**Product:** folding six-rotor spraying drone, 16 L

**Who needs it and why**
- Crop-spraying contractors whose fields are too small, wet or steep for a tractor.
- Towns that disinfect streets and must warn people from the air.

**Goals and targets**
- Carry 16 L (16 kg) of liquid. Empty the tank in 5 minutes or less.
- Hover loaded for 10 minutes on one battery.
- Take-off mass: 48 kg at most.
- Full lift: at least 1.8 times take-off weight, for gusts.
- Open: no more than 2.8 m wide or long, propellers included.
- Folded for a van: within 1,250 × 900 × 800 mm.
- One person changes tank and battery without tools.
- Hold height over the crop unaided. The pilot sees ahead, also at night.

**Loads and environment**
- Hard landing with a full tank: 3 g.
- Rolled over and knocked, 3 g: tank and battery stay aboard.
- Rain, dust, and its own mist of pesticide or disinfectant on every surface.

**Must fit**
- Customers' chargers: 14-cell lithium packs, 51.8 V.
- Flat-fan spray tips to ISO 8169, 15 mm flange.
- A shop-bought hand megaphone: 0.4 kg, 200 mm long, 108 mm mouth.

**Volume and cost**
- 10,000 a year.
- Factory cost: €1,900 with one battery.

**Maker and suppliers**
- We machine, paint, wire and assemble. Regional suppliers offer welding, forging, extrusion, sheet metal, composites, rubber, springs, electronics, printing, every common kind of casting, and injection, blow and rotational moulding.

## Design

**What the brief means in newtons and amperes**

I budget 25.2 kg for the aircraft with battery and megaphone, so it takes off at 41.2 kg. Hover then needs 41.2 × 9.81 / 6 = 67 N from each rotor, and the gust reserve 121 N. The frame sees two other cases. A 3 g landing gives 1,210 N at the skids. A 3 g knock upside down pulls on the full tank, 17.3 kg, with 17.3 × 9.81 × 3 = 509 N.

**Propeller size: endurance below, span above**

Hover power falls as the disc grows. A 33-inch propeller (838 mm) needs about 2.5 N·m at 2,380 rpm. With losses the aircraft draws about 4,600 W, or 89 A at 51.8 V. A 17.5 Ah pack lasts 17.5 × 60 / 89 = 11.8 minutes to flat, so 10 minutes leaves 15%. A 30-inch propeller needs 10% more power and leaves only 7%. A 38-inch one spreads the rotors until the aircraft is about 2.88 m wide. With 33 inches, neighbouring discs clear by at least 30 mm and the span is 2 × 835 + 838 = 2,508 mm.

**Drives**

Each rotor should lift 135 N at 3,350 rpm for 4.9 N·m. A bought frameless 10015 motor, built into a cast base and bell, gives 3.4 N·m continuously and 5.5 N·m at peak. At 75 rpm/V its no-load speed is 3,885 rpm, so it drives the hub directly, without a gearbox. Its 12 mm shaft runs in two 6901 bearings. Air enters through a 5 mm gap under the motor, and twelve vanes draw it through the coils.

The blades are moulded in glass-filled nylon and pivot on 8 mm shoulder bolts, so they fold along the arms. At full speed a 90 g blade pulls 0.09 × 0.19 × 351² = 2.1 kN. Each bolt is therefore held both below and above the blade, by a cast hub and a plate.

**Tank and battery side by side, not stacked**

The tank drops between two rails near the middle, and the battery stands behind it. Putting the 229 mm battery between the tank and a height sensor below it would raise the 703 mm aircraft to more than 900 mm; on top of the tank body it would reach 873 mm. Both break the 800 mm limit. Side by side, each also lifts out alone. The tank's middle lies 31 mm ahead of centre and the battery's 121 mm behind, so the pack helps to balance the nose equipment.

**Folding arms that pass each other**

Four side arms carry rotors 665 mm from their hinges. Folded along the body, front and rear tubes lie 218 and 206 mm from the centreline. At one height, two 38 mm tubes cannot share that place. Setting one pair further out, past the 134 mm wide pods, needs at least 86 mm between axes and a beam some 150 mm longer. I step the heights instead: front arms at 590 mm, rear arms at 475 mm. The rear pair folds first, forward into hooks, and the front pair back into rests. Nose and tail arms fold down.

Full thrust bends a side hinge by 135 × 0.665 = 90 N·m. A threaded nylon sleeve, M48 × 2, bridges the joint. Its wall there sees 82 N·m on 4,800 mm³, or 17 MPa; the pressure on its rims and threads has still to be worked out. If the sleeve is left loose, the pin's two bushes 28.5 mm apart take 3.2 kN each. With 5.3 mm of overhang the 8 mm pin sees 17 N·m / 50 mm³, about 330 MPa, which hardened 420 steel bears, as it yields above 1,000. The arm could still swing in flight, so a switch at each hinge must block the motors' start until its sleeve is home, and in flight only warn; six switches and their wires add cost. This safeguard is missed so far: where each switch sits and stays dry, and how its wires reach a board, have to be worked out.

The tubes are carbon, 38 × 35 mm. Where they leave the knuckle, 135 × 0.549 = 74 N·m on 1,510 mm³ gives 49 MPa; even drilled, carbon laminate bears some 200. Aluminium would bear that too, but adds about half a kilogram over six arms.

**Frame: moulds and dies instead of routed plates**

Stacked carbon plates would be light, but every one is cut singly and needs spacers and covers. At 10,000 a year and €1,900, two hollow beams in PA6-GF30 do better: each shell brings screw wells and housing in one shot. The side rails, cross rails, hinge roots and knuckles take concentrated loads and threads, so they are die-cast in A380, with only the fits, threads and screw holes machined. Steel sleeves carry the clamping force of the beams' M4 and M5 screws past the nylon. The lower shells thicken from 2.6 to 4.5 mm under the side hinges.

The landing gear is sawn 6061 tube, 20 × 1.5 mm, in moulded tees. If one skid lands first, each leg takes 606 N on a 31 mm lever: 19 N·m on 268 mm³ at the drilled brace joint, or 71 MPa. Without the cross bar's help the drilled top, on an 81 mm lever, would see 183 MPa; 6061-T6 yields at about 275.

**Keeping the tank in**

A sprung pawl inside each side rail drops into a notch in the tank's flank. Upside down the tank pries about its rear shoulder, so each pawl carries about 350 N rather than 255 N. The pawls lean so that a rising tank draws them further in. The battery clicks under a thumb latch. The tank is blown HDPE, with separately moulded collars welded on, whose threads are cut on a lathe.

**Spraying**

Liquid passes a strainer, a self-closing coupling and a flow meter to four diaphragm pumps, 0.9 L/min each at 4.5 bar. Each feeds two tips under one side rotor, whose downwash carries the droplets. Hoses run outside the arms, where a leak is seen and mended.

**Sensing, wiring and wet air**

A rotating radar under the body measures height. A camera and two lamps look through the nose. One power board in each beam feeds three arms through 40 A fuses; a 200 A fuse protects the pack. Arm cables run inside the tubes and past the hinge pins. The avionics case, speed controllers and radar close on foam gaskets. The beams cannot be sealed round moving hinges, so I drain them.

**Assembly and service**

Rails come first, then avionics and pumps, lower beam shells, arms with their motors, and upper shells. Landing gear, spray bars, nose cover and propellers follow, then the tank's latches; tank and battery drop in last, and the megaphone is tied to a leg. An arm comes out after opening its beam. A worn pack is exchanged whole, since its lid is bonded.

**Check against the brief**

- Payload 16 L: met. The tank holds about 18 L brimful.
- Emptying: 16 / 3.6 = 4.4 minutes. Met at the pumps' rated flow, which the eight 01 tips pass at about 3.8 bar.
- Take-off mass: met at 41.2 kg. Adding up the pieces suggests nearer 43 kg, still under 48, so the first aircraft must be weighed.
- Ten minutes: to be tested. At 43 kg the reserve shrinks to about 10%.
- Lift: 6 × 135 / 404 = 2.0 times the weight. To be tested, since the rotor figures are calculated; at 4.9 N·m the motors hold it for seconds only. At 43 kg it is 1.9. The pack's sag must be worked out, as 3,350 rpm takes 44.7 V before losses.
- Open size: met, 2,508 × 2,214 mm.
- Folded size: met, about 1,065 × 770 × 703 mm with the rear blades splayed 20°.
- Tool-free change: no tool is needed, but the tank is to be tested: one hand draws on its handle while the other frees two paddles in turn.
- Height holding and night view: equipment fitted; to be tested.
- 3 g landing: to be tested. The legs have margin; the nylon tees need drop tests.
- Rollover: to be tested at 350 N per tank pawl and 185 N on the battery latch. That latch sits 103 mm behind the pack's middle, so the guides must also keep the pack from tipping out.
- Wet air: missed because of the plugs; the gaskets are to be tested. Plugs inside the drained beams and pods are plain, to save cost, and are the weak spot. A corroded one can stop a rotor over people, so they must become sealed types; their room and price have to be worked out. Resistance to chemicals isn't shown: disinfectants and solvents can crack the polycarbonate battery case, so it needs soak tests or another plastic. The open motors need a spray test.
- Chargers: met in cell count and voltage; their leads need the mating half of the pack's blade plug, so an adapter lead, not in the model yet, comes in the box with each aircraft, from the first delivery on. Whether they charge without a balance lead, which that plug cannot offer, must still be checked.
- ISO 8169 tips and megaphone: met. The cap's 16.4 mm core passes the 15 mm flange, and the 108 mm horn hangs 52 mm above ground. Whether people hear it over the rotors is to be tested.
- €1,900: not costed; suppliers' prices must be added up before release. Moulded beams, cast fittings, common tube, and bought motor cores and pumps serve it.

Two more risks remain. The blown tank may thin badly on its flanks, so the first ones must be cut open. The nylon under the side hinges works hard at full thrust and needs a load test.

The model below still lacks the hinge switches, the sealed plugs and the chargers' adapter lead. The switches and plugs hold up its release, the lead its first delivery.

design.py (build123d, millimetres) builds the pieces and their assembly, and ends with product, the parts list, where each made piece names the folder of its shop programs. Its other words: bodies: what moves as one, the first standing still; joins: how the copies of a body hold; joints: a tree, each at 0 in the pose drawn; stops: copies that meet at the end of a range; springs: their two ends; order: each copy with the way it comes from, and how far; show: about six seconds of the product at work; bends: pressed aside as the other moves; carries: the load of its use; yearly: how many are made in a year; spec: the ratings, loads, sizes and flows of such a product; drives: what moves each axis; tools: tool points with their payload; balances: it walks, flies, swims or balances; harnesses: wires and cables with their ends, holds and runs, cut to length. Part 1 of 5:

FILE: design.py
"""Folding six-rotor spraying drone, 16 L."""

import math
from bisect import bisect
from collections import defaultdict
from functools import cache
from itertools import accumulate

from build123d import *


DRAFT = 1  # degrees, on mouldings and die castings
PITCH = {2: 0.4, 2.5: 0.45, 3: 0.5, 4: 0.7, 5: 0.8, 6: 1}  # ISO metric coarse
CLEAR = {2: 2.4, 2.9: 3.3, 3: 3.4, 3.9: 4.4, 4: 4.5, 5: 5.5}  # clearance holes
PILOT = {2.9: 2.4, 3.9: 3.2}  # pilot holes of thread-forming screws
LIMITER = (4.2, 7, 4, 9.5, 1)  # steel sleeves that keep the preload of M4 screws off the nylon: bore, outside, length, head across and high
LIMITER_TOP = LIMITER[2] + LIMITER[4]
KNURL = 0.08  # by which the knurls of limiters and sleeves are larger than their holes
FOAM_T, FOAM_SET = 1.5, 1  # foam gaskets, free and squeezed
SIDES = (1, -1)
CUT = Mode.SUBTRACT

# ---- Rotor pattern and arms
SIDE_ROTOR = (835, 434)
END_ROTOR = 688
SIDE_ARM, END_ARM = 665, 420  # hinge pivot to motor axis
FRONT_SWEEP, REAR_SWEEP = 22, 19  # degrees from x
FRONT_Z, NOSE_Z, TAIL_Z, REAR_Z = 590, 562, 508, 475  # arm axes
END_FOLD = 90  # downward
TUBE_D, TUBE_BORE = 38, 35

# ---- Hinge: x along the arm from the pivot, y the side it folds to, z the pin
LOCK_THREAD, LOCK_PITCH = 48, 2  # M48 x 2
ROOT_FLANGE = (27, 31)  # from, to
ROOT_FLANGE_HALF = 29
SLEEVE_BORE, SLEEVE_PLAY = 48.4, 0.14
ROOT_END = 55
ROOT_BACK = {"side": -22, "end": -43}  # how far each root reaches into its beam
ROOT_CHEEK, ROOT_SPOT = 22, 16  # milled outer faces; spot faces on the end roots
ROOT_SLOT, CHEEK_GAP = 18, 17  # half height and depth; half height between the cheeks
ROOT_SCREWS = [(-15, 3), (17, 7), (17, -6)]
ROOT_EARS = [(x, s * 30) for x in (-13, -37) for s in SIDES]
ROOT_EAR_HALF = 9
ROOT_TIE = (-37, 5.5)  # two holes in an end root's back take the tie that relieves its loom
STOCK = 0.6  # left on castings for machining
TONGUE_HALF, LUG_FACE, LUG_GAP, LUG_R, LUG_ROOT = ROOT_SLOT - 0.05, 16, 10, 10.5, 30
KNUCKLE_FACE, KNUCKLE_FLOOR, KNUCKLE_THREAD_END, KNUCKLE_END = 58, 61, 98, 116
KNUCKLE_TAIL_D, SOCKET_D, CABLE_BORE = 45, 38.2, 24
SLEEVE = (ROOT_FLANGE[1], 77)
SLEEVE_D, SLEEVE_RIBS, SLEEVE_TRAVEL, SLEEVE_PLAIN = 54, 12, 29, 26
TUBE_SCREW_X = SLEEVE[1] + SLEEVE_TRAVEL + 2.75  # the heads stop the undone sleeve
PIN_D, BUSH_D, BUSH_L, BUSH_FLANGE = 8, 10, 5.5, 15
CIRCLIPS = {8: (7.6, 0.8, 1.5, 3.2, 1.2), 12: (11.5, 1, 1.8, 3.3, 1.7)}  # DIN 471: groove, thickness, width, height of the lugs, their holes
GROMMET_X, GROMMET_BORE = 55, 10  # as the loom stretches it

# ---- Motor pod: origin on the motor's axis at the arm's axis, x outward
POD_WALL, POD_DECK, POD_SLIT = 2.2, 24, 0.6  # the slit stays open at the tube; the outboard screws draw it shut round the motor
POD_SHOULDER = POD_DECK - 5  # the motor's cooling air enters between this and its base
POD_DOME = [(0, -72, 68, -67, 67, 62), (9, -71.5, 67.5, -66.5, 66.5, 61.5), (POD_SHOULDER, -63, 59, -58, 58, 55)]  # rows (z, x0, x1, y0, y1, corner radius), as for all tubs below
POD_TUB = [(-POD_SLIT, -72, 68, -67, 67, 62), (-8, -71.5, 67.5, -66.5, 66.5, 61.5), (-17, -68, 63, -53, 53, 44), (-43, -57, 51, -37, 37, 22)]
POD_NECK = [(0, -196, -56.5, -24.6, 24.6, 5), (POD_DECK, -195.5, -57, -24.1, 24.1, 4.5)]
POD_PEDESTAL = [(0, -35.4, 35.4, -35.4, 35.4, 34.4), (POD_DECK, -35, 35, -35, 35, 34)]  # carries the motor inside its ring of air inlets
POD_DUCT = [(0, -70, 0, -13.4, 13.4, 3), (POD_DECK, -70, 0, -13, 13, 3)]  # covers the phase leads
TUBE_END = -122
POD_RIBS = (-178, -159, -140, -125)
POD_PEG = (-159, 5)  # clocks the pod on the tube
CLAMP_SCREWS = [(x, s * 27) for x in (-178, -140) for s in SIDES]
POD_SCREWS = [(38, s * 47) for s in SIDES]
ESC_X, ESC_Z, ESC_SIZE = -139, 27, (100, 40)  # speed controller
ESC_SCREWS = [(ESC_X + a * 42, b * 16) for a in SIDES for b in SIDES]
ESC_WINDOW = [(-121, -19, 2), (-103, -19, 2), (-103, -11, 2), (-91, -11, 2), (-91, 11, 2), (-121, 11, 2)]
ESC_COVER = [(FOAM_SET, -54, 81, -24, 24, 6), (10, -53.5, 80.7, -23.6, 23.6, 6), (16, -47, 80, -21, 21, 5)]
LINK_CAN, LINK_LEAD_X, LINK_PITCH, LINK_ROWS = (12.5, 25), 48.2, 5, (-13, 0, 13)  # three 330 uF cans lie beyond the board's end
ESC_BRIDGES, ESC_BRIDGE_X = {"U": 11.6, "V": 0, "W": -11.6}, 9  # the pairs of power transistors
HEAT_PAD, HEAT_GAP = (16, 4.4, 1), 1.8  # between each pair and a rib of the cover; from board to rib
PHASE_HOLE, PHASE_PLUG, POD_DRAIN = (-43, 0), (-69.5, 0, -4), (-30, 0)
LAMP_SLOT = (50.5, 61, -8, 8, 1)
STEM_X, STEM_TOP, STEM_SCREW, STEM_BOSS = -90, -25, 17, -11
BOARD_T, BOARD_CORNER, BOARD_HOLE = 1.6, 2, 3.2

# ---- Motor: z from the pod's deck
MOTOR_D, MOTOR_PCD = 108, 50  # four M4
BEARING = (12, 24, 6)  # 6901
BEARING_Z, BEARING_SEAT = (2, 23), BEARING[1] - 0.01  # M7, as usual in aluminium
BEARING_SPACER = (12.05, 15, 14.9)  # backs up the inner rings while the shaft goes in; 0.1 short, so that the preload stays on the balls
AIR_INLET = (43.8, 14)  # radius of the pattern, hole
STATOR_D, STATOR_BORE, STATOR_Z, STATOR_H, TEETH = 100, 68, 12, 15, 36  # size 10015
MAGNETS, AIR_GAP, RING_BORE, RING_Z = 42, 0.5, 105, (9.5, 30)
STATOR_SEAT, BELL_SPIGOT = STATOR_BORE - 0.06, RING_BORE - 0.04  # with their glue gaps
BELL_HUB = (30, 38)
BELL_TOP, FAN_TOP, FAN_VANES = 33, 36, 12  # vanes between bell and cap draw the air up through the coils
MOTOR_CAP = (35.4, 107, 0.91)  # hole, outside, thickness
SHAFT_D, SHAFT_SEAT, SHAFT_HEAD = 11.99, 12.04, (15, 2)  # g5: the inner rings slide, and a wave spring preloads them
SHAFT_END, CIRCLIP_GROOVE = -1.5, (CIRCLIPS[12][0], 0.9, 2)
HUB_PCD = 23  # four M3

# ---- Propeller, 33 x 9 inch
PROP_D, PROP_PITCH = 838, 229
BLADE_PIVOT, BLADE_EYE, BLADE_T, BLADE_BOLT = 36, 15, 6, 8
WASHER_T, HUB_T, HUB_BLOCK_D, HUB_PLATE_T = 1, 8, 33, 3.04
BLADE_SPRING = (20, 0.6, 0.96)  # disc spring: across, thickness, fitted height; free 1.3, it presses with 340 N
BLADE_ROWS = [(5, -13, 13, 5.4, 0), (22, -16, 15, 5.4, 0.15), (48, -32, 22, 5, 0.6), (78, -49, 28, 4.6, 1), (112, -50, 28, 4.4, 1), (170, -43, 25, 4.2, 1), (240, -33, 21, 3.8, 1), (310, -24, 17, 3.2, 1), (360, -18, 13, 2.6, 1), (PROP_D / 2 - BLADE_PIVOT, -14, 7, 2.2, 1)]  # from the pivot: trailing edge, leading edge, thickness, share of the pitch angle
BLADE_LAND, BLADE_CAMBER = 1, 0.06  # a rotor lifts 68 N at 2380 rpm and 2.5 N m, and 135 N at 3350 rpm and 4.9 N m
BLADE_SWING = (-107, 115)
HUB_OUTLINE = [(51, -15, 14), (51, 15, 14), (20, 15, 6), (0, 20, 24), (-20, 15, 6), (-51, 15, 14), (-51, -15, 14), (-20, -15, 6), (0, -20, 24), (20, -15, 6)]  # corners (x, y, radius), as for all outlines below

# ---- Spray bar: origin under the pod at the stem's top
STEM_HALF, STEM_LENGTH, STEM_FLANGE, BAR_HALF_T = 11, 158, 3.4, 8.8
NOZZLE_X, NOZZLE_EYE = 90, (-201, -189)
TEE_Z = -131
HOSE, SUCTION_HOSE, HOSE_GRIP = (8, 5), (12, 9), 8.5  # outside and bore; length on a barb
NOZZLE_STUD, NOZZLE_THREAD, NOZZLE_END, NOZZLE_BARB = 10, 18, -68, 28
NOZZLE_SHANK, TIP_D = 13.8, 15  # the flange of an ISO 8169 tip passes the cap's thread, whose core is 16.4
CAP_DEPTH = 12
VALVE_Z, VALVE_THREAD, VALVE_SEAT, VALVE_END = -43, 8, 6, 17  # M8 x 1
KNOB_D, KNOB_H, KNOB_STEM, VALVE_BALL = 19, 8, 10, 5

# ---- Beams: rows (x, y0, y1, z0, z1, fullness) of the right half; the necks run along the end arms from their pivots
BEAM_WALL = 2.6
BEAM_SOLE = 4.5  # the floors of the lower shells swell to this outboard of the rails, under the side roots
FRONT_PARTING, REAR_PARTING = 578, 489
FRONT_ROWS = [(0, 130, 246, 508, 621, (4, 5)), (60, 130, 241, 508, 621, (4, 5)), (120, 131, 228, 508, 621, (4, 5)), (165, 133, 222, 511, 621, (4, 5)), (192, 139, 220, 535, 621, (4, 5)), (218, 149, 222, 556, 621, (4, 5)), (244, 160, 230, 559, 621, (4, 5)), (275, 173, 242, 559, 621, (4, 5))]
REAR_ROWS = [(0, -247, -175, 445, 540, (4, 5)), (70, -247, -175, 445, 538, (4, 5)), (135, -247, -175, 445, 528, (4, 5)), (185, -251, -177, 444, 513, (4, 5)), (228, -260, -191, 444, 506, (5, 5)), (262, -271, -203, 444, 506, (5, 5))]
NOSE_ROWS = [(-75, -72, 72, 520, 610, 4), (-37, -56, 56, 524, 605, 4), (-13, -45, 45, 528, 598, 4), (12, -35, 35, 531, 594, 4), (34, -31, 31, 531, 593, 4)]
TAIL_ROWS = [(-55, -64, 64, 458, 534, 4), (-37, -56, 56, 463, 536, 4), (-13, -45, 45, 470, 538, 4), (12, -35, 35, 475, 539, 4), (34, -31, 31, 477, 539, 4)]
SHELL_SCREWS = {"front": [(120, 145), (120, 212)], "rear": [(112, -187), (112, -235)]}
BEAM_FEET, FOOT_SCREWS = {"front": 179, "rear": -212}, [(0, y) for y in (-21, 0, 21)]  # three M5 draw a plate down on sleeves in each foot
BEAM_FOOT, FOOT_PLATE, FOOT_SLEEVE = (18, 60), (12, 54, 3.04), (5.3, 8, 4)
FOOT_RIB = 8.2  # from a foot to the rib on each side of it
DRAIN_HALF, DRAIN_Y, DRAIN_HIGH = 2, 10.5, {"front": 22, "rear": 11}  # a drain under each of these ribs opens to both its sides
WELL_D, WELL_FLOOR = 10, LIMITER[2]
CRADLE_X, CRADLE_JAWS = (-12, 12), [(-20.7, -45, -12.1), (13.2, 45, -19)]  # ribs that place a side root in its lower shell: from y, to y, top
ROOT_RIB_X, ROOT_RIB, ROOT_RIB_TOP = (CRADLE_X[1], 22), (4, 80), -ROOT_CHEEK - 0.3  # ribs under a side root tie its two outer screw wells to the shell's flanks
BEAM_SEAM = (110.5, 1, 0.5)  # x, width, depth
LOOM_CLIP_BORE, LOOM_CLIP_TAB, LOOM_CLIP_EYE = 10, 2.4, (-11.5, -6.2)
HOOD_DECK, HOOD_Z, HOOD_WALL = [(108, 134, 9), (104, 222, 12), (44, 238, 12)], 623, 2  # corners of the right half
HOOD_WINGS = ([(102.5, 139, 6), (92, 217, 6)], 17, 10, 7)  # corners, height at the back and at the front, lean of the flanks
HOOD_RIDGE = ([(76, 138.5, 5), (38, 226, 5)], 24, 16, 6)
HOOD_INTAKES = [(x - 4.5, x + 4.5, 11) for x in range(-22, 23, 11)] + [(s * 65 - 16, s * 65 + 16, 5) for s in SIDES]  # from, to, height
HOOD_SCREWS = [(s * x, y) for s in SIDES for x, y in ((83, 157), (68, 198))]
GPS_AT, GPS_PAD, GPS_HEIGHT, GPS_SCREW = (156, 176), 624, 70, 15
LOOM_HOLE, TRUNK_HOLE = (62, 168), (140, 176)  # in the front beam's floor
TRUNK_X, TRUNK_Z, TRUNK_BORE = 147.5, 462, 16
POWER_BOARD, POWER_BOARD_AT = (172, 38), {"front": (198, 523), "rear": (-203, 459)}
POWER_SCREWS, SOCKET_SCREWS = [(38, 0), (-38, 0), (80, -13), (-80, -13)], [(28, 0), (-28, 0)]
SOCKET_Z, SOCKET_TOP, SOCKET_HALF = 520.6, 545, (21, 9)  # battery socket
SOCKET_BUSH, GUIDE_PIN = (6, 3, 1), (18.6, 3, 19)  # it floats on rubber bushes (hole, ear, flange), and two pins (x, across, length) lead its blades in
TERMINAL, LUG_T = (12, 8), 1.2  # M5 power terminals, and the ring lugs on them

# ---- Battery latch: origin on its pin
LATCH_AT, LATCH_HALF, LATCH_PIN, LATCH_OPEN = (0, -225, 546), 9, (3, 28), 20
LATCH_SEAT, LATCH_PAD, LATCH_HOOK = -5, 10, 15.2  # heights of its toe, of the thumb pad's underside and of the hook
LATCH_OUTLINE = [(4, LATCH_SEAT), (4, 3.5, 2.5), (-1.4, 7, 2), (-1.4, LATCH_HOOK), (2.8, LATCH_HOOK), (2.8, 16.6), (-3, 27, 0.8), (-5.6, 27, 0.8), (-5.6, 14, 2), (-34, 14, 1.5), (-34, LATCH_PAD, 1.5), (-5.6, LATCH_PAD, 1), (-4.6, LATCH_SEAT, 4.5)]
LATCH_SPRING_Y, LATCH_STOP_Y = -18, -11
LATCH_SPRING = {"wire": 0.6, "outer": 6.4, "active_coils": 6, "free_length": 19, "fitted_length": LATCH_PAD - LATCH_SEAT}  # 4 N shut, 10 N open
LATCH_LEDGE = (13, 6, 3)  # on the battery's case, over the pin: half width, reach, thickness

# ---- Rails and what is bolted to them
RAIL_X, RAIL_HALF, RAIL_LOW, RAIL_TOP, HORN_TOP = 165, 7, 445, 505, 441
RAIL_WEB, RAIL_RIM = 2.2, 3
RAIL_OUTLINE = [(-243, 419, 4), (-186, 407, 30), (-152, 407, 24), (-128, RAIL_LOW, 12), (186, RAIL_LOW, 8), (210, 478, 8), (210, RAIL_TOP, 3), (-172, RAIL_TOP, 3), (-172, HORN_TOP, 9.5), (-243, HORN_TOP, 3)]
RAIL_WINDOWS = [(-44, -16), (-6, 26), (36, 60), (76, 104)]  # from y, to y; the web is whole in the crank, which carries the rear rotors' 62 N m
CROSS_Y, CROSS_SCREWS_Z = (-62, 124), (481, 497)  # behind and before the tank
CROSS_WINDOWS = [(28, 60), (84, 106), (112, 132)]
REST_Y, HOOK_Y, CLIP_SCREW, CLIP_HALF, CLIP_FOOT = -145, 162, 16, 9, 4  # where the folded side arms lie
BUMPER, CATCH_PAST, CATCH_DROP, JAW_END = (10, 4), 10.5, 22, 17  # a folded tube squeezes a rubber bumper by 1 and rests behind it
GUIDE_SCREW, GUIDE_Z = (18, 484), 474  # battery guides

# ---- Landing gear
GEAR_D, GEAR_WALL, GEAR_SEAT = 20, 1.5, 20.2  # the tubes' seats are reamed
SKID_X, SKID_Z, SKID_HALF = 255, 16, 296
LEG_Y, LEG_LEAN, BRACE_Z = 90, 11.5, 170
TEE_D, TEE_HALF, TEE_BRANCH, TEE_SCREW, TEE_SEAT = 26, 21, (13, 42), 29, 14
SCREW_PAD = (-16.7, -11, -4.5, 4.5, 2)  # takes the thread of a cross screw
LEG_TOP_GAP, LEG_SCREW, SOCKET_SCREW, SOCKET_FLANGE, SOCKET_LENGTH = 9, 34, 22, 5, 48
PAD_LENGTH, PAD_WIDTH, PAD_DEPTH = 54, 40, 46

# ---- Tank: origin on the floor under its middle
TANK_Y, TANK_HALF, TANK_WALL, TANK_EDGE, TANK_FLOOR = 31, 84.5, 2.4, 14, 245
TANK_SHOULDER = RAIL_TOP + 0.03
TANK_OUTLINE = [(-128, TANK_FLOOR, 18), (128, TANK_FLOOR, 18), (138, TANK_SHOULDER, 5), (186, TANK_SHOULDER, 17), (186, 612, 24), (150, 644, 24), (-30, 644, 10), (-62, 687.6, 17), (-186, 616, 17), (-186, TANK_SHOULDER, 17), (-138, TANK_SHOULDER, 5)]
HANDLE_PATH, HANDLE_D = [(-82, 636), (-52, 686), (116, 686), (160, 606)], 30
FILLER_AT, FILLER_TILT, FILLER_D, FILLER_H = (-127, 650), 30, 108, 24
FILLER_GASKET, FILLER_CAP_DEPTH, GASKET_T = (FILLER_D - 16, FILLER_D + 0.6, 3), 20, 2.5
SUMP_D, SUMP_END, SUMP_DEPTH = 36, 224, 12  # M36 x 2
CAPS = {"nozzle": (NOZZLE_THREAD, 1.5, CAP_DEPTH, 3), "filler": (FILLER_D, 3, FILLER_CAP_DEPTH, 5), "sump": (SUMP_D, 2, SUMP_DEPTH, 4)}  # thread, pitch, depth, width of the relief; threads in plastic are cut, not moulded
CAP_RELIEF = 0.4
COLLAR_WALL, COLLAR_LIP, COLLAR_FOOT, COLLAR_H = 3.8, 2.4, 7.5, {"filler": 20, "sump": 18}  # the tank's two threads are cut on welded collars
GROOVE_HALF, GROOVE_DEPTH, GROOVE_TOP = 46, 30, 530  # in the tank's front
FOOT_X, FOOT_H = 92, 48
OUTLET_Y, RISER = 102, (-31, 100)
SPIGOT_D, SPIGOT_BORE, ORING_GROOVE = 10, 10.1, 7.7  # O-rings 7.5 x 1.5, squeezed 20%
SEAT_Z, SEAT_SCREW = (432, 498), (17, 470)  # takes the coupling of the tank
NOTCH_ROOT, NOTCH_BACK, NOTCH_LIP = (126, 460), 6, 4  # along each flank, behind the rail: x and z of its root, height of its back, radius of its lips
LEDGE_FALL, NOTCH_LEAN = 8, 35  # degrees: its ledge from level, its roof from upright

# ---- Tank latches, one inside each side rail: origin on the pin, x outward
PAWL_AT, PAWL_HALF, PAWL_HUB, PAWL_PIN, PAWL_OPEN = (144, sum(RAIL_WINDOWS[1]) / 2, 496), 10, 5, (5, 28), 16
PAWL_TOE, PAWL_HEEL, PAWL_BACK, PAWL_PLAY = -16, -8, 2, 1.4  # the play over the ledge lets the toe swing in and out
PAWL_CORE = [(-11.8, -32.2, 0.8), (-8.8, -32.6, 1), (-0.4, -25, 2), (-0.4, -15, 3), (2.8, -11.4, 2), (2.8, -5.4, 1.2), (-2.8, -5.4, 1.2), (-2.8, -17.4, 8)]
PADDLE_REACH, PADDLE_LOW, PADDLE_TOP = 31, -12, -8  # a finger lifts it in the rail's window
PAWL_SPRING_Z, PAWL_SCREW = -22, (21, -24)  # the spring is that of the battery latch
MOUNT_TOP, MOUNT_RIM, MOUNT_PLAY = 8, 7, 0.3  # its top edge bears on the rail's rim; nylon round the screws; beside the pawl and in the window

# ---- Battery: origin on the floor under its middle
BATTERY_Y, BATTERY_WALL = -121, 2.4
BATTERY_TUB = [(549, -122.7, 122.7, -46, 46, 9), (347, -120, 120, -43.3, 43.3, 8)]
BATTERY_HEAD = [(-137, -49, 8), (-40, -49, 6), (-36, -99, 8), (36, -99, 8), (40, -49, 6), (137, -49, 8), (137, 49, 8), (-137, 49, 8)]
BATTERY_RIM, BATTERY_TOP = 561, 576
LID_SCREWS = [(a * 129, b * 36) for a in SIDES for b in SIDES]
STRAP_FOOT, STRAP_RISE = 72, 40
CELLS, CELL = 14, (15.4, 76, 156)
PACK_BOARD, PACK_BOARD_Z = (150, 76), 518
SPREADER_AT, SPREADER, SPREADER_PAD = (-36, -8), (48, 58, 3.04), 1  # aluminium under the pack's switch and shunts, on an insulating pad
FUSE_POLES = [(31, 2), (61, 2)]  # MIDI bolt-down fuse, M5 at 30 mm
LID_LIP = (1.3, 2.5)  # from the outside, height: it stands in a rebate of the lid, in a bead of sealant
CELL_TRAY, CELL_TOP, CELL_LEAD_Z = (234.8, 81.4), 508, 528
CELL_LEADS = [(110, -13), (-110, -13), (84, 8)]  # plus, minus and balance lead
CELL_PILLARS, CELL_PAD, CELL_PAD_SET = [(a * 102, b * 30) for a in SIDES for b in SIDES], (16, 16, 4), 2.9  # the lid presses them down through foam
PACK_SCREWS = [(a * 70, b * 33) for a in SIDES for b in SIDES]

# ---- Avionics and pumps; the case's x is the aircraft's -x, its y is up and its z forward
CASE_BACK, CASE_DEPTH, CASE_WALL = 131, 45, 1.8
CASE = [(0, -100, 100, 392, 502, 10), (-CASE_DEPTH, -98.8, 98.8, 393.2, 500.8, 9)]
NOSE = [(0, -100, 100, 392, 502, 10), (20, -99, 99, 393, 501, 12), (44, -80, 80, 398, 484, 18), (56, -54, 54, 402, 454, 12)]
NOSE_WALL = 2.2
NOSE_GILLS = [[(36, 462), (72, 466), (72, 476), (42, 469)], [(46, 410), (70, 410), (70, 416), (46, 416)]]
CASE_SCREWS = [(s * 72, z) for s in SIDES for z in (456, 488)]
NOSE_SCREWS = [(s * 90, z) for s in SIDES for z in (403, 491)]
BRACKET_SCREWS = [(s * 48, z) for s in SIDES for z in (406, 432)]
AVIONICS_BOARD, AVIONICS_Z, AVIONICS_LIFT = (150, 44), (471, 423), 11  # flight board above, spray board below
AVIONICS_SCREWS = [(a * 60, b * 17) for a in SIDES for b in SIDES]
LID_T, LID_LEAD_HOLE, LID_LEADS, BREATHER = 1.52, 7, [(x, 432) for x in (0, 33, -33)], (0, 488)  # the sealed lid behind the vented nose cover
CASE_NOTCH, SEAL_PITCH, SEAL_DEPTH, SEAL_SQUEEZE = (25, 14), 5, 6, 0.7  # width and depth; the holes of the split seal in it, and its oversize
COAX_D, LEAD_D, FEED_D, EYE_LEAD_D = 1.13, 3.2, 3.8, 2.4  # jackets that the seals grip
SEALS = {"Right": (90, (-100, AVIONICS_Z[1]), [LEAD_D] * 4), "Left": (-90, (100, AVIONICS_Z[1]), [LEAD_D] * 3),  # turn, place on the rim, holes
         "Spray": (0, (-LOOM_HOLE[0], 502), [COAX_D, COAX_D, FEED_D]), "Flight": (0, (LOOM_HOLE[0], 502), [FEED_D, LEAD_D, COAX_D, COAX_D])}
INERTIAL_AT, INERTIAL_BOARD, INERTIAL_MASS_T, GEL_PAD = (-87, 463), (16, 36), 6, 5  # 30 g on four gel pads carry the inertial sensors
EYE_Z, LAMP_X, EYE_SCREW, EYE_D = 428, 33, 16, 18  # camera and spotlights
PUMP_Z, PUMP_Y, PUMP_X, PUMP_HALF = 350, (158, 204), 15, 20
PUMP_SCREWS = [(8, 12), (26, -12)]
PUMP_OUTLET = (30, 0, 27)
BRACKET_T, BRACKET_HALF, BRACKET_TOP, BRACKET_FRONT, BRACKET_LIP = 2.28, 72, 440, 234, 15
SENSOR_LEG, SENSOR_Z = (78, 98, 356, 382), 262  # the bracket's leg holds the level sensor where half a litre is left

# ---- Radar: its z is the aircraft's x, its y is up
RADAR_Z, RADAR_D, RADOME, RADAR_WALL = 105, 96, (-54, 62), 2
RADAR_PLATE, RADAR_LID = 3, (74, 20)
RADAR_BOARD_Z, RADAR_MOTOR = 69, (36, 50, 62)
RADAR_RINGS = (-66, 71)
RADOME_GASKET, RADAR_LID_GASKET = (90, RADAR_D), (68, RADAR_LID[0])  # bore and outside; their seats in the base set the squeeze

# ---- Megaphone
HORN_AT, HORN_TURN, HORN_CAP_R, HORN_TIE = (-173, -110, 52), 235, 30, 186  # tied to the left rear leg

# ---- Electrics: currents at loaded hover, and where the leads meet the boards
PACK_VOLTS, HOVER_AMPS, ARM_AMPS, PHASE_AMPS, PUMP_AMPS = 51.8, 89, 14.5, 20, 0.5
RATED_ARM_AMPS, RATED_AMPS = 22.5, 138  # at a rotor's rated 3.4 N m, which it takes at 2790 rpm
ESC_FEED_X, ESC_PHASE_X, ESC_LAMP_AT = 24, 43, (31, -16.5)
ESC_FEED_Y, ESC_PHASES = 5.8, {"U": 7, "V": 0, "W": -7}
ESC_SIGNAL_AT = (31, ESC_FEED_Y)
LEAD_HOLE = {4: 6.8, 12: 2.8, 14: 2.3}  # by wire gauge
POLE_X, TRUNK_POLE, XT60_POLE, XT60_HOLE = 16, 7.5, 3.6, 4.5
ARM_OUTLETS, TRUNK_PADS, AVIONICS_OUTLET = [(0, -12), (52, 1), (-52, 1)], (71, 4), (36, -14)
SIGNAL_PORT, ARM_SIGNAL_D = (-36, 14), 2.4
CELL_POLE, PACK_POLES, PLUG_POLE = (68, -13), [(24, -14), (-4, -14)], 14
HOSE_TIE_PITCH, HOSE_ANGLE = 140, 22  # along the arm; degrees below its side
ARM_LOOMS = {"front": (85, 95, 177, 455), "rear": (74, 78, 180, 458), "nose": (62, 65, 110, 205), "tail": (60, 70, 110, 205)}  # free lengths: from the power and bus plugs, over the hinge, along the tube


# ---- Features that many pieces share


def section(x, y0, y1, z0, z1, n, mid, slope, side):
    """The outline across X at x: y0 to y1 wide at height mid, z0 to z1 high. n: 2 an ellipse, 3 full, 6 nearly square; (above, below) if they differ. Both halves lean in from mid by slope, the draft."""
    y, half, edges = (y0 + y1) / 2, (y1 - y0) / 2, []
    for high, power in zip((z1 - mid, z0 - mid), n if isinstance(n, tuple) else (n, n)):
        if abs(high) < 1e-6:
            edges.append(Edge.make_line((x, y1, mid), (x, y0, mid)))
            continue
        lean = min(slope * abs(high), 0.6 * half)
        turns = [k * math.pi / 400 for k in range(401)]
        rise = [abs(math.sin(t)) ** (2 / power) if 0 < k < 400 else 0 for k, t in enumerate(turns)]
        fine = [Vector(x, y + (half - lean * r) * math.copysign(abs(math.cos(t)) ** (2 / power), math.cos(t)), mid + high * r) for t, r in zip(turns, rise)]
        run = [0, *accumulate((b - a).length for a, b in zip(fine, fine[1:]))]
        spots = [(bisect(run, s := run[-1] * k / 12) - 1, s) for k in range(1, 12)]
        points = [fine[0], *(fine[i] + (fine[i + 1] - fine[i]) * ((s - run[i]) / (run[i + 1] - run[i])) for i, s in spots), fine[-1]]
        ways = [Vector(0, -lean, way * high).normalized() * (run[-1] / 12) for way in (1, -1)]
        edges.append(Edge.make_spline(points, ways, parameters=list(range(13)), scale=False))
    return Wire([edges[side < 0], Edge.make_line((x, y0, mid), (x, y1, mid))] if side else edges)


def even(rows):
    """Rows at even steps, on curves that pass through the given ones and never overshoot them: a loft through uneven sections bulges."""
    flat = [(*r[:5], *(r[5] if isinstance(r[5], tuple) else (r[5], r[5])), r[6]) for r in rows]
    steps = [math.hypot(b[0] - a[0], max(abs(v - u) for u, v in zip(a[1:5], b[1:5]))) for a, b in zip(flat, flat[1:])]
    rates = [[(v - u) / h for u, v in zip(a, b)] for a, b, h in zip(flat, flat[1:], steps)]
    slopes = [rates[0], *([2 * p * q / (p + q) if p * q > 0 else 0 for p, q in zip(a, b)] for a, b in zip(rates, rates[1:])), rates[-1]]
    out, count = [], min(max(round(sum(steps) / 15), 20), 40)
    for i in range(count):
        s, k = i * sum(steps) / (count - 1), 0
        while k < len(steps) - 1 and s > steps[k]:
            s, k = s - steps[k], k + 1
        t, h = s / steps[k], steps[k]
        r = [(1 + 2 * t) * (1 - t) ** 2 * a + t * (1 - t) ** 2 * h * p + t * t * (3 - 2 * t) * b + t * t * (t - 1) * h * q for a, b, p, q in zip(flat[k], flat[k + 1], slopes[k], slopes[k + 1])]
        out.append((*r[:5], (r[5], r[6]), r[7]))
    return out


def flowing(rows, wall=0.0, at=Plane.XY):
    """A smooth solid along X through rows (x, y0, y1, z0, z1, n, mid). With wall: the room inside it."""
    slope = lambda k, i: (rows[min(k + 1, len(rows) - 1)][i] - rows[max(k - 1, 0)][i]) / (rows[min(k + 1, len(rows) - 1)][0] - rows[max(k - 1, 0)][0])
    inner = [(r[0], *(r[i] + wall * math.hypot(1, slope(k, i)) * (1 if i % 2 else -1) for i in range(1, 5)), *r[5:]) for k, r in enumerate(rows)]
    return Solid.make_loft([at * section(*r, tan(2), 0) for r in even(inner)])


def sin(degrees):
    return math.sin(math.radians(degrees))


def cos(degrees):
    return math.cos(math.radians(degrees))


def tan(degrees):
    return math.tan(math.radians(degrees))


def polar(r, count, start=0):
    return [(r * cos(start + 360 * k / count), r * sin(start + 360 * k / count)) for k in range(count)]


def both(spots):
    """The spots and their mirror images across x = 0."""
    return [(s * x, *rest) for x, *rest in spots for s in SIDES]


def symmetric(half):
    """An outline from the corners of its right half."""
    return [*half, *[(-x, *rest) for x, *rest in half[::-1]]]


def pegs(spots, d, z0, z1, draft=0.0, mode=Mode.ADD, on=Plane.XY):
    """Bosses or cored holes: d across at z0, narrowing toward z1 by the draft (widening if it is negative)."""
    high, way = abs(z1 - z0), math.copysign(1, z1 - z0)
    planes = [Plane(on.from_local_coords((x, y, z0)), x_dir=on.x_dir, z_dir=on.z_dir * way) for x, y in spots]
    add([Solid.make_cone(d / 2, d / 2 - high * tan(draft), high, p) if draft else Solid.make_cylinder(d / 2, high, p) for p in planes], mode=mode)


def brick(x0, x1, y0, y1, z0, z1):
    return Solid.make_box(abs(x1 - x0), abs(y1 - y0), abs(z1 - z0), Plane((min(x0, x1), min(y0, y1), min(z0, z1))))


def outline(corners, inset=0.0):
    """A face through corners (x, y) or (x, y, radius), given anticlockwise, with every side moved in by inset."""
    points, edges, ends = [Vector(*c[:2]) for c in corners], [], []
    for k, (corner, p) in enumerate(zip(corners, points)):
        a, b = (p - points[k - 1]).normalized(), (points[(k + 1) % len(points)] - p).normalized()
        turn = math.degrees(math.atan2(a.cross(b).Z, a.dot(b)))
        inward = Vector(0, 0, 1).cross(a + b).normalized()
        p += inward * (inset / cos(turn / 2))
        r = max(corner[2] - inset * math.copysign(1, turn), 0.5) if len(corner) > 2 else 0
        reach = r * abs(tan(turn / 2))
        ends.append((p - a * reach, p + inward * math.copysign(r / cos(turn / 2) - r, turn), p + b * reach, r))
    for k, (start, crown, end, r) in enumerate(ends):
        edges.append(Edge.make_line(ends[k - 1][2], start))
        if r:
            edges.append(Edge.make_three_point_arc(start, crown, end))
    return Face(Wire(edges))


def oblong(x0, x1, y0, y1, *r):
    return [(x0, y0, *r), (x1, y0, *r), (x1, y1, *r), (x0, y1, *r)]


def tiers(levels, on=Plane.XY):
    """A ruled loft through levels (z, corners, inset)."""
    return Solid.make_loft([on.offset(z) * outline(corners, inset).outer_wire() for z, corners, inset in levels], ruled=True)


def drafted(corners, z0, z1, draft=DRAFT, inset=0.0, on=Plane.XY):
    """A prism with its outline at z0, narrowing toward z1 by the draft."""
    return tiers([(z0, corners, inset), (z1, corners, inset + abs(z1 - z0) * tan(draft))], on)


def parted(corners, half, draft=DRAFT, on=Plane.XY):
    """A prism that is drafted both ways from its parting at z = 0."""
    return tiers([(z, corners, abs(z) * tan(draft)) for z in (-half, 0, half)], on)


def tub(rows, wall=0.0, on=Plane.XY):
    """A body through rows (z, x0, x1, y0, y1, corner radius), from its rim to its floor. With wall: the room inside, open at the rim."""
    back = math.copysign(wall, rows[0][0] - rows[-1][0])
    shifts = [0, *[0.5 * back] * (len(rows) - 2), back]
    return tiers([(z + shift, oblong(*size), wall) for (z, *size), shift in zip(rows, shifts)], on)


def turned(profile, on=Plane.XY):
    """A solid of revolution about z from its profile [(r, z), ...]."""
    with BuildPart() as part:
        with BuildSketch(Plane.XZ):
            Polygon(*profile, align=None)
        revolve(axis=Axis.Z)
    return on * part.part.solid()


def pockets(corners, half, web, rim, on):
    """Cores a parted prism out from both faces, to a rim and a web."""
    add([drafted(corners, s * half, s * web / 2, 2 * DRAFT, rim, on) for s in SIDES], mode=CUT)


def plain(at, along, d, depth):
    return {"at": tuple(at), "along": tuple(along), "d": d, "depth": depth}


def tapped(at, along, m, depth):
    """A tapped hole; the drill goes three pitches deeper than the thread."""
    return {**plain(at, along, round(m - PITCH[m], 2), round(depth + 3 * PITCH[m], 2)), "tap": m, "tap_depth": depth}


def reamed(at, along, d, depth):
    return {**plain(at, along, round(d - 0.2, 1), depth), "ream": d}


def drill(holes):
    """Drills, reams and taps a list of holes; each ends in the drill's point."""
    tools = []
    for hole in holes:
        r, deep = hole.get("ream", hole["d"]) / 2, hole["depth"]
        mouth = [(hole["tap"] / 2, -1), (hole["tap"] / 2, hole["tap_depth"]), (r, hole["tap_depth"])] if "tap" in hole else [(r, -1)]
        tools.append(turned([(0, -1), *mouth, (r, deep), (0, deep + r / tan(59))], Plane(hole["at"], z_dir=hole["along"])))
    add(tools, mode=CUT)


def drilled(blank, holes):
    with BuildPart() as part:
        add(blank)
        drill(holes)
    return part.part


CENTRE = [(0, 0)]


# ---- Hinges and arms


def root_slot():
    """The slot that takes the knuckle's tongue, open toward +y."""
    slot = lambda half: Solid.extrude(Plane.YZ.offset(-60) * outline([(-ROOT_SLOT, -half, 10), (30, -half - 0.5), (30, half + 0.5), (-ROOT_SLOT, half, 10)]), (130, 0, 0))
    return slot(CHEEK_GAP) + (slot(ROOT_SLOT) & drafted(oblong(ROOT_FLANGE[0] - 3, 69, -30, 30), -31, 20, on=Plane.XZ))


SPIGOT_R = (SLEEVE_BORE - SLEEVE_PLAY) / 2
ROOT_PROFILE = [(SPIGOT_R - 1, ROOT_END), (SPIGOT_R, ROOT_END - 1), (SPIGOT_R, ROOT_FLANGE[1]), (38, ROOT_FLANGE[1])]


@cache
def root_casting(kind):
    back, cheek, half = ROOT_BACK[kind], ROOT_CHEEK + STOCK, ROOT_FLANGE_HALF
    with BuildPart() as root:
        extrude(Plane.YZ.offset(back) * outline([(-20.5, 0.4 - cheek, 10), (0, -cheek), (13, 0.25 - cheek, 1), (13, cheek - 0.25, 1), (0, cheek), (-20.5, cheek - 0.4, 10)]), ROOT_FLANGE[0] + 1 - back, dir=(1, 0, 0))  # channel
        pegs(CENTRE, 2 * (SPIGOT_R + STOCK), ROOT_FLANGE[0] + 1, ROOT_END + 2, on=Plane.YZ)  # spigot
        add(parted(oblong(back, ROOT_END + 1, -50, 50), 35, on=Plane.XZ), mode=Mode.INTERSECT)  # draft on both ends
        flange = outline([(-half, 0.6 - half, 17), (0, -half), (half, 0.6 - half, 17), (half, half - 0.6, 17), (0, half), (-half, half - 0.6, 17)])
        add(Solid.extrude(Plane.YZ * flange, (40, 0, 0)) & parted(oblong(ROOT_FLANGE[0], ROOT_FLANGE[1] + STOCK, -50, 50), 35, 0.8, Plane.XZ))
        if kind == "end":
            for x, z in ROOT_EARS:
                add(parted(oblong(x - 4.5, x + 4.5, *sorted((math.copysign(17, z), z + math.copysign(4.5, z))), 4), ROOT_EAR_HALF, 2, Plane.XZ))
            pegs([(ROOT_TIE[0], s * ROOT_TIE[1]) for s in SIDES], 4, ROOT_SLOT - 2, ROOT_SLOT + 4, -2, CUT, Plane.XZ)
        add(root_slot(), mode=CUT)
    return root.part


def root_holes(kind):
    if kind == "end":
        return [tapped((x, ROOT_EAR_HALF, z), (0, -1, 0), 4, 2 * ROOT_EAR_HALF + 2) for x, z in ROOT_EARS]
    return [tapped((x, y, s * ROOT_CHEEK), (0, 0, -s), 4, 7) for x, y in ROOT_SCREWS for s in SIDES]


def hinge_root(kind):
    with BuildPart() as root:
        add(root_casting(kind))
        add(turned([(0, ROOT_END), *ROOT_PROFILE, (38, ROOT_END + 5), (0, ROOT_END + 5)], Plane.YZ), mode=CUT)
        add([brick(-60, ROOT_FLANGE[0] - 1, -30, 30, s * ROOT_CHEEK, s * 40) for s in SIDES] if kind == "side" else [Solid.make_cylinder(ROOT_SPOT / 2, 9, Plane((0, 0, s * ROOT_CHEEK), z_dir=(0, 0, s))) for s in SIDES], mode=CUT)
        pegs(CENTRE, PIN_D, -30, 30, mode=CUT)
        drill(root_holes(kind))
    return root.part


def make_side_root():
    return hinge_root("side")


def make_end_root():
    return hinge_root("end")


KNUCKLE_HOLES = [reamed((0, 0, LUG_FACE), (0, 0, -1), BUSH_D, 2 * LUG_FACE + 2)] + [tapped((TUBE_SCREW_X, 0, s * KNUCKLE_TAIL_D / 2), (0, 0, -s), 3, 5) for s in SIDES]


def lug_gap():
    """The cables pass between the two lugs, beside the pin."""
    return Solid.extrude(Plane.XZ.offset(20) * outline([(-40, -LUG_GAP - 1, 0.5), (LUG_ROOT, 0.4 - LUG_GAP, 4), (LUG_ROOT, LUG_GAP - 0.4, 4), (-40, LUG_GAP + 1, 0.5)]), (0, 40, 0))


def socket_core():
    """Cores the tube's socket and the cable bore."""
    r, bore = SOCKET_D / 2 - 0.35, CABLE_BORE / 2
    return turned([(0, 24), (bore - 0.65, 24), (bore, KNUCKLE_FLOOR), (r - 0.6, KNUCKLE_FLOOR), (r, KNUCKLE_END + 1), (0, KNUCKLE_END + 1)], Plane.YZ)


@cache
def knuckle_casting():
    w, r, tail = TONGUE_HALF, LOCK_THREAD / 2 + STOCK, KNUCKLE_TAIL_D / 2 + STOCK
    with BuildPart() as knuckle:
        with BuildSketch(Plane.YZ.offset(-LUG_R - 1)):
            Polygon((w, 0), (w - 0.3, 8), (LUG_R, LUG_FACE), (-LUG_R, LUG_FACE), (0.3 - w, 8), (-w, 0), (0.3 - w, -8), (-LUG_R, -LUG_FACE), (LUG_R, -LUG_FACE), (w - 0.3, -8), align=None)
        extrude(amount=KNUCKLE_FLOOR + LUG_R)  # tongue
        add(turned([(0, KNUCKLE_FACE), (r, KNUCKLE_FACE), (r, KNUCKLE_THREAD_END + 0.3), (tail, KNUCKLE_THREAD_END + 2.3), (tail, KNUCKLE_END + STOCK), (0, KNUCKLE_END + STOCK)], Plane.YZ) & parted(oblong(KNUCKLE_FACE, 130, -34, 34), 30))
        add(parted([(-LUG_R, -7.5, 7), (70, -34), (130, -34), (130, 34), (70, 34), (-LUG_R, 7.5, 7)], 30), mode=Mode.INTERSECT)  # lugs taper to the pivot
        add(lug_gap(), mode=CUT)
        add(socket_core(), mode=CUT)
    return knuckle.part


KNUCKLE_PROFILE = [(KNUCKLE_TAIL_D / 2 - 0.5, KNUCKLE_END), (KNUCKLE_TAIL_D / 2, KNUCKLE_END - 0.5), (KNUCKLE_TAIL_D / 2, KNUCKLE_THREAD_END + 2), (LOCK_THREAD / 2, KNUCKLE_THREAD_END), (LOCK_THREAD / 2, KNUCKLE_FACE - 1)]
SOCKET_PROFILE = [(SOCKET_D / 2 + 0.5, KNUCKLE_END), (SOCKET_D / 2, KNUCKLE_END - 0.5), (SOCKET_D / 2, KNUCKLE_FLOOR), (SOCKET_D / 2 - 1.5, KNUCKLE_FLOOR)]


def make_knuckle():
    with BuildPart() as knuckle:
        add(knuckle_casting())
        add(turned([(0, KNUCKLE_FLOOR), *SOCKET_PROFILE[-2::-1], *KNUCKLE_PROFILE, (30, KNUCKLE_FACE - 1), (30, KNUCKLE_END + 5), (0, KNUCKLE_END + 5)], Plane.YZ), mode=CUT)
        drill(KNUCKLE_HOLES)
    return knuckle.part


SLEEVE_LENGTH = SLEEVE[1] - SLEEVE[0]


@cache
def sleeve_moulding():
    with BuildPart() as sleeve:
        pegs(CENTRE, SLEEVE_D, 0, SLEEVE_LENGTH, 0.7)
        rib = drafted(oblong(SLEEVE_D / 2 - 2, SLEEVE_D / 2 + 1.3, -2.5, 2.5, 1.2), 0, SLEEVE_LENGTH - 12, 0.7)
        with PolarLocations(0, SLEEVE_RIBS):
            add(rib)  # grip ribs
        pegs(CENTRE, SLEEVE_BORE - STOCK, 0, SLEEVE_PLAIN - 0.3, 0.6, CUT)
        pegs(CENTRE, LOCK_THREAD - 2.4, 0, SLEEVE_LENGTH, 0.6, CUT)
    return sleeve.part


def make_lock_sleeve():
    with BuildPart() as sleeve:
        add(sleeve_moulding())
        pegs(CENTRE, LOCK_THREAD, 0, SLEEVE_LENGTH, mode=CUT)
        pegs(CENTRE, SLEEVE_BORE, 0, SLEEVE_PLAIN, mode=CUT)
    return sleeve.part


def arm_tube(arm, screws_on):
    """Origin at the hinge's pivot."""
    with BuildPart() as tube:
        with BuildSketch(Plane.YZ.offset(KNUCKLE_FLOOR)):
            Circle(TUBE_D / 2)
            Circle(TUBE_BORE / 2, mode=CUT)
        extrude(amount=arm + TUBE_END - KNUCKLE_FLOOR)
        pegs([(TUBE_SCREW_X, 0)], 3.2, -TUBE_D, TUBE_D, mode=CUT, on=screws_on)
        pegs([(arm + POD_PEG[0], 0)], POD_PEG[1] + 0.1, 0, TUBE_D, mode=CUT)
    return tube.part


def make_long_arm_tube():
    return arm_tube(SIDE_ARM, Plane.XY)


def make_short_arm_tube():
    return arm_tube(END_ARM, Plane.XZ)


def make_arm_grommet():
    with BuildPart() as grommet:
        add(turned([(GROMMET_BORE / 2, -4), (CABLE_BORE / 2 - 0.6, -4), (CABLE_BORE / 2, -3), (CABLE_BORE / 2 + 0.1, 4), (GROMMET_BORE / 2, 4)], Plane.YZ))
    return grommet.part


# ---- Motor pods


def pod_upper_body(wall=0.0):
    return tub(POD_DOME, wall) + [tub(rows, wall) for rows in (POD_NECK, POD_PEDESTAL, POD_DUCT)]


MOTOR_SCREWS = polar(MOTOR_PCD / 2, 4, 45)

def make_pod_upper():
    under = POD_DECK - POD_WALL
    with BuildPart() as pod:
        add(pod_upper_body())
        add(pod_upper_body(POD_WALL), mode=CUT)
        ribs = [drafted(oblong(x - 1.1, x + 1.1, -24, 24), under + 0.5, 0, 0.6) for x in POD_RIBS]  # saddles for the tube
        ribs += [drafted(oblong(-72, 66, s * 23 - 1.4, s * 23 + 1.4), under + 0.5, 0, 0.6) for s in SIDES]  # the neck's walls run on under the motor
        ribs += [drafted(oblong(x - 1, x + 1, -66, 66), under + 0.5, 9, 0.6) for x, _ in MOTOR_SCREWS[:2]]
        for rib in ribs:
            add(rib & pod_upper_body(POD_WALL / 2))
        pegs(MOTOR_SCREWS, 14.6, under + 0.5, 0, 0.6)
        pegs(MOTOR_SCREWS, WELL_D, POD_DECK - WELL_FLOOR, -1, -0.6, CUT)
        pegs(CLAMP_SCREWS, 9.4, 0, 17, DRAFT)
        for x, y in POD_SCREWS:
            add(Solid.make_cone(3.1, 3.4, POD_DECK, Plane((x, y, 0))) & pod_upper_body(POD_WALL / 2))
        pegs(ESC_SCREWS, 6.6, POD_DECK - 1, ESC_Z, DRAFT)
        pegs(ESC_SCREWS, 6.6, POD_DECK - 1, 17, DRAFT)
        pegs(CENTRE, TUBE_D, -200, TUBE_END, mode=CUT, on=Plane.YZ)
        pegs([(POD_PEG[0], 0)], POD_PEG[1], under + 0.5, TUBE_BORE / 2 - 0.5, DRAFT)
        add(drafted(ESC_WINDOW, under - 0.1, POD_DECK + 0.1, 0), mode=CUT)
        pegs(MOTOR_SCREWS, LIMITER[1], POD_DECK - WELL_FLOOR, POD_DECK, mode=CUT)
        pegs(CENTRE, 22, under - 0.1, POD_DECK, mode=CUT)  # clears the shaft's circlip
        pegs([PHASE_HOLE], 18, under - 0.1, POD_DECK, mode=CUT)
        pegs(CLAMP_SCREWS, PILOT[3.9], 0, 14, mode=CUT)
        pegs(POD_SCREWS, PILOT[2.9], 0, 11, 0.6, CUT)
        pegs(ESC_SCREWS, PILOT[2.9], ESC_Z, 17, mode=CUT)
    return pod.part


def pod_lower_body(wall=0.0):
    """The tub under the motor and the half-round saddle under the tube."""
    half = POD_NECK[0][4]
    saddle = outline([(-half + 0.6, 0.6 - half, 22), (half - 0.6, 0.6 - half, 22), (half, 6), (-half, 6)], wall)
    return tub(POD_TUB, wall) + (Solid.extrude(Plane.YZ.offset(-200) * saddle, (160, 0, 0)) & drafted(oblong(POD_NECK[0][1], 0, -40, 40), -POD_SLIT, -40, inset=wall))


STEM_SCREWS = [(STEM_X + s * STEM_SCREW, 0) for s in SIDES]


def lamp_slot():
    return drafted(oblong(*LAMP_SLOT), -10, -39.5)


def make_pod_lower():
    with BuildPart() as pod:
        add(pod_lower_body())
        add(drafted(oblong(STEM_X - 25, STEM_X + 25, -10, 10, 4), -18, STEM_TOP, 2))  # seat of the spray bar
        add(pod_lower_body(POD_WALL), mode=CUT)
        for x in POD_RIBS:
            add(drafted(oblong(x - 1.1, x + 1.1, -25, 25), -24, -POD_SLIT, 0.6) & pod_lower_body(POD_WALL / 2))
        pegs(CLAMP_SCREWS, 10, -POD_SLIT, -4.5, DRAFT)
        pegs(CLAMP_SCREWS, 7.8, -4.5, -20, -DRAFT, CUT)
        pegs(STEM_SCREWS, 8.6, STEM_TOP + 1, STEM_BOSS, DRAFT)
        for x, y in POD_SCREWS:
            add(Solid.make_cone(5.3, 4.9, 32, Plane((x, y, -32 - POD_SLIT))) & pod_lower_body(POD_WALL / 2))
        pegs(POD_SCREWS, 6.2, -3, -30, -DRAFT, CUT)
        pegs(CENTRE, TUBE_D, -200, TUBE_END, mode=CUT, on=Plane.YZ)
        pegs(CLAMP_SCREWS, CLEAR[3.9], 0, -5, mode=CUT)
        pegs(POD_SCREWS, CLEAR[2.9], 0, -5, mode=CUT)
        pegs(STEM_SCREWS, PILOT[3.9], STEM_TOP, STEM_BOSS, mode=CUT)
        pegs(CENTRE, 6.4, -45, -38, mode=CUT)  # takes the radio antenna's stud
        pegs([POD_DRAIN], 4, -45, -38, mode=CUT)
        add(lamp_slot(), mode=CUT)
    return pod.part


def make_arm_lamp():
    x0, x1, y0, y1, _ = LAMP_SLOT
    with BuildPart() as lamp:
        add(drafted(oblong(*LAMP_SLOT), -16.5, -39.5, inset=0.16))
        extrude(Plane.XZ * outline([(x0 + 3, -40), (x1 + 1, -40), (x1 + 1, -22)]), y1 + 1, both=True, mode=CUT)  # the lens follows the pod's slope
    return lamp.part


COVER_SCREWS = [(x - ESC_X, y) for x, y in ESC_SCREWS]
COVER_SEAT = ESC_Z + BOARD_T - POD_DECK
HEAT_RIBS = [Pos(ESC_BRIDGE_X, y, COVER_SEAT + HEAT_GAP) for y in ESC_BRIDGES.values()]


def make_controller_cover():
    top = ESC_COVER[-1][0]
    with BuildPart() as cover:
        add(tub(ESC_COVER))
        add(tub(ESC_COVER, 1.6), mode=CUT)
        for x, y in COVER_SCREWS:
            add(Solid.make_cone(4.7, 5.2, 13, Plane((x, y, COVER_SEAT))) & tub(ESC_COVER, 0.8))
        add([drafted(oblong(-34, 34, y - 0.9, y + 0.9, 0.7), top - 0.5, top + 3, 2) for y in range(-15, 16, 5)])  # cooling fins
        add([drafted(oblong(x - 1.2, x + 1.2, -18, 18, 0.9), top - 0.5, top + 2, 2) for x in (50, 56, 62)])  # cross ribs
        add([at * drafted(centred(HEAT_PAD, 1), 0, top - 1 - at.position.Z, -2) for at in HEAT_RIBS])
        pegs(COVER_SCREWS, 6.2, COVER_SEAT + 2.5, top + 1, -2, CUT)
        pegs(COVER_SCREWS, CLEAR[2.9], 0, top, mode=CUT)
    return cover.part


def make_pad(*size):
    with BuildPart() as pad:
        Box(*size, align=(Align.CENTER, Align.CENTER, Align.MAX))
    return pad.part


ESC_FEEDS, ESC_MOTOR_LEADS = [(ESC_FEED_X, s * ESC_FEED_Y) for s in SIDES], [(ESC_PHASE_X, y) for y in ESC_PHASES.values()]
ESC_GASKET = oblong(*ESC_COVER[0][1:]), [(COVER_SCREWS, 6.6), (ESC_FEEDS, 4.5), (ESC_MOTOR_LEADS, 3.5), ([ESC_SIGNAL_AT, ESC_LAMP_AT], 2)]


def blank(corners, holes, thickness):
    """A flat piece; holes: (spots, diameter) pairs."""
    with BuildPart() as flat:
        extrude(outline(corners), thickness, dir=(0, 0, 1))
        for spots, d in holes:
            pegs(spots, d, 0, thickness, mode=CUT)
    return flat.part


def make_controller_gasket():
    """Seals the cover's rim and the deck's window; each lead is drawn through its tight hole before it gets its plug."""
    return blank(*ESC_GASKET, FOAM_T)


def make_link_capacitor():
    """Origin between its leads, on the board's underside. The can lies on the gasket."""
    d, length = LINK_CAN
    axis = POD_DECK + FOAM_T + d / 2 - ESC_Z
    with BuildPart() as can:
        add(turned([(0, 3), (d / 2, 3), (d / 2, length + 2), (d / 2 - 1, length + 3), (0, length + 3)], Plane((0, 0, axis), z_dir=(1, 0, 0))))
        pegs([(0, s * LINK_PITCH / 2) for s in SIDES], 0.6, -0.8, axis + 0.4)
        pegs([(s * LINK_PITCH / 2, axis) for s in SIDES], 0.5, 0, 4, on=Plane.YZ)
    return can.part


def bare_board(corners, holes, *leads):
    """leads: (spots, diameter) of the plated holes that heavy wires and plugs stand in."""
    return blank(corners, [(holes, BOARD_HOLE), *leads], BOARD_T)


def centred(size, r=BOARD_CORNER):
    return oblong(-size[0] / 2, size[0] / 2, -size[1] / 2, size[1] / 2, r)


def make_controller_board():
    cans = [(LINK_LEAD_X, y + s * LINK_PITCH / 2) for y in LINK_ROWS for s in SIDES]
    return bare_board(centred(ESC_SIZE), COVER_SCREWS, (ESC_FEEDS, LEAD_HOLE[12]), (ESC_MOTOR_LEADS, LEAD_HOLE[14]), (cans, 0.8))


# ---- Motors

BASE_TOP = BEARING_Z[1] + BEARING[2]
BASE_HOLES = [tapped((x, y, 0), (0, 0, 1), 4, 11) for x, y in MOTOR_SCREWS]


@cache
def motor_base_casting():
    seat, ring, rim = BEARING[1] / 2 - STOCK, STATOR_BORE / 2, MOTOR_D / 2
    with BuildPart() as base:
        add(turned([(seat + 0.2, 0), (rim, 0), (rim - 0.3, 8), (rim - 1.9, 8), (rim - 2.2, 2), (ring + 1.9, 2), (ring + 1.6, STATOR_Z + STOCK), (ring + STOCK, STATOR_Z + STOCK), (ring + 0.3, STATOR_Z + STATOR_H), (ring - 1.6, STATOR_Z + STATOR_H), (ring - 2.1, 2),
                    (15, 2), (14.4, BASE_TOP), (seat + 0.2, BASE_TOP), (seat, BEARING_Z[1] + STOCK), (10.8, BEARING_Z[1] + STOCK), (10.5, BEARING_Z[0] + BEARING[2] - STOCK), (seat, BEARING_Z[0] + BEARING[2] - STOCK)]))
        pegs(MOTOR_SCREWS, 9, 1, 9, 2)
        pegs(polar(AIR_INLET[0], 12), AIR_INLET[1], 0, 2.5, mode=CUT)  # air inlets; the phase leads leave by one
    return base.part


def make_motor_base():
    r = BEARING_SEAT / 2
    with BuildPart() as base:
        add(motor_base_casting())
        add(turned([(0, 0), (r + 0.4, 0), (r, 0.4), (r, BEARING_Z[0] + BEARING[2]), (0, BEARING_Z[0] + BEARING[2])]), mode=CUT)
        add(turned([(0, BEARING_Z[1]), (r, BEARING_Z[1]), (r, BASE_TOP - 0.4), (r + 0.4, BASE_TOP), (0, BASE_TOP)]), mode=CUT)
        add(turned([(STATOR_SEAT / 2, STATOR_Z), (40, STATOR_Z), (40, BASE_TOP), (STATOR_SEAT / 2, BASE_TOP)]), mode=CUT)
        drill(BASE_HOLES)
    return base.part


HUB_SCREWS = polar(HUB_PCD / 2, 4, 45)
CAP_SCREWS = polar(46, 2, 60) + polar(46, 2, 120)
BELL_HOLES = [tapped((x, y, BELL_HUB[1]), (0, 0, -1), 3, 8) for x, y in HUB_SCREWS] + [tapped((x, y, FAN_TOP), (0, 0, -1), 3, 6) for x, y in CAP_SCREWS]


@cache
def bell_casting():
    (low, high), r, spigot, seat = BELL_HUB, MOTOR_D / 2, RING_BORE / 2, RING_Z[1]
    with BuildPart() as bell:
        add(turned([(5.3, low - STOCK), (7.6, low - STOCK), (7.9, low + 1.5), (16, low + 1.5), (18, BELL_TOP - 1.8), (spigot - 2.2, BELL_TOP - 1.8), (spigot - 1.8, seat - 3), (spigot + 0.4, seat - 3), (spigot + STOCK, seat - STOCK), (r, seat - STOCK),
                    (r - 0.03, BELL_TOP - 1), (r - 1.5, BELL_TOP), (18, BELL_TOP), (HUB_BLOCK_D / 2, high), (5.6, high)]))
        vent = drafted([(27, -5, 2), (45, -9, 2), (45, 9, 2), (27, 5, 2)], BELL_TOP - 2, BELL_TOP + 1, 0)
        with PolarLocations(0, 6, 30):
            add(vent, mode=CUT)
        vane = drafted(oblong(26, r - 3, -0.9, 0.9, 0.7), BELL_TOP - 0.5, FAN_TOP, 2)
        with PolarLocations(0, FAN_VANES, 15):
            add(vane)
        pegs(CAP_SCREWS, 6.6, BELL_TOP - 0.5, FAN_TOP, 2)
    return bell.part


def make_motor_bell():
    with BuildPart() as bell:
        add(bell_casting())
        pegs(CENTRE, BEARING[0], 0, 40, mode=CUT)
        pegs(CENTRE, 20, 0, BELL_HUB[0], mode=CUT)  # bears on the inner ring
        add(turned([(BELL_SPIGOT / 2, 20), (60, 20), (60, RING_Z[1]), (BELL_SPIGOT / 2, RING_Z[1])]), mode=CUT)
        drill(BELL_HOLES)
    return bell.part


def make_motor_cap():
    with BuildPart() as cap:
        add(ring(*MOTOR_CAP))
        pegs(CAP_SCREWS, CLEAR[3], 0, MOTOR_CAP[2], mode=CUT)
    return cap.part


SHAFT_TOP = BELL_HUB[1] + SHAFT_HEAD[1]


def make_motor_shaft():
    r, seat, (groove, g0, g1), (low, high) = SHAFT_D / 2, SHAFT_SEAT / 2, CIRCLIP_GROOVE, BELL_HUB
    with BuildPart() as shaft:
        add(turned([(0, SHAFT_END), (r - 0.5, SHAFT_END), (r, SHAFT_END + 0.5), (r, low + 0.5), (seat, low + 0.5), (seat, high), (SHAFT_HEAD[0] / 2, high), (SHAFT_HEAD[0] / 2, SHAFT_TOP), (0, SHAFT_TOP)]))
        for z0, z1 in ((g0, g1), (high - (g1 - g0), high)):  # circlip groove, grinding relief
            add(turned([(groove / 2, z0), (7, z0), (7, z1), (groove / 2, z1)]), mode=CUT)
    return shaft.part


def make_stator():
    with BuildPart() as stator:
        with BuildSketch(Plane.XY.offset(STATOR_Z)):
            Circle(STATOR_BORE / 2 + 3.5)
            Circle(STATOR_BORE / 2, mode=CUT)
            with PolarLocations(STATOR_D / 2 - 7.05, TEETH):
                Rectangle(14, 3.6)
        extrude(amount=STATOR_H)
        with PolarLocations(43.2, TEETH), Locations((0, 0, STATOR_Z + STATOR_H / 2)):
            Box(10, 6.2, STATOR_H + 5)  # coils
    return stator.part


def make_magnet_ring():
    with BuildPart() as ring:
        add(turned([(RING_BORE / 2, RING_Z[0]), (MOTOR_D / 2, RING_Z[0]), (MOTOR_D / 2, RING_Z[1]), (RING_BORE / 2, RING_Z[1])]))
        with PolarLocations(STATOR_D / 2 + AIR_GAP + 1.1, MAGNETS), Locations((0, 0, STATOR_Z + STATOR_H / 2)):
            Box(2.2, 6, STATOR_H)
    return ring.part


# ---- Propellers

BLADE_PIVOTS = [(s * BLADE_PIVOT, 0) for s in SIDES]
HUB_TOP = HUB_T + BLADE_T + 2 * WASHER_T + BLADE_SPRING[2]
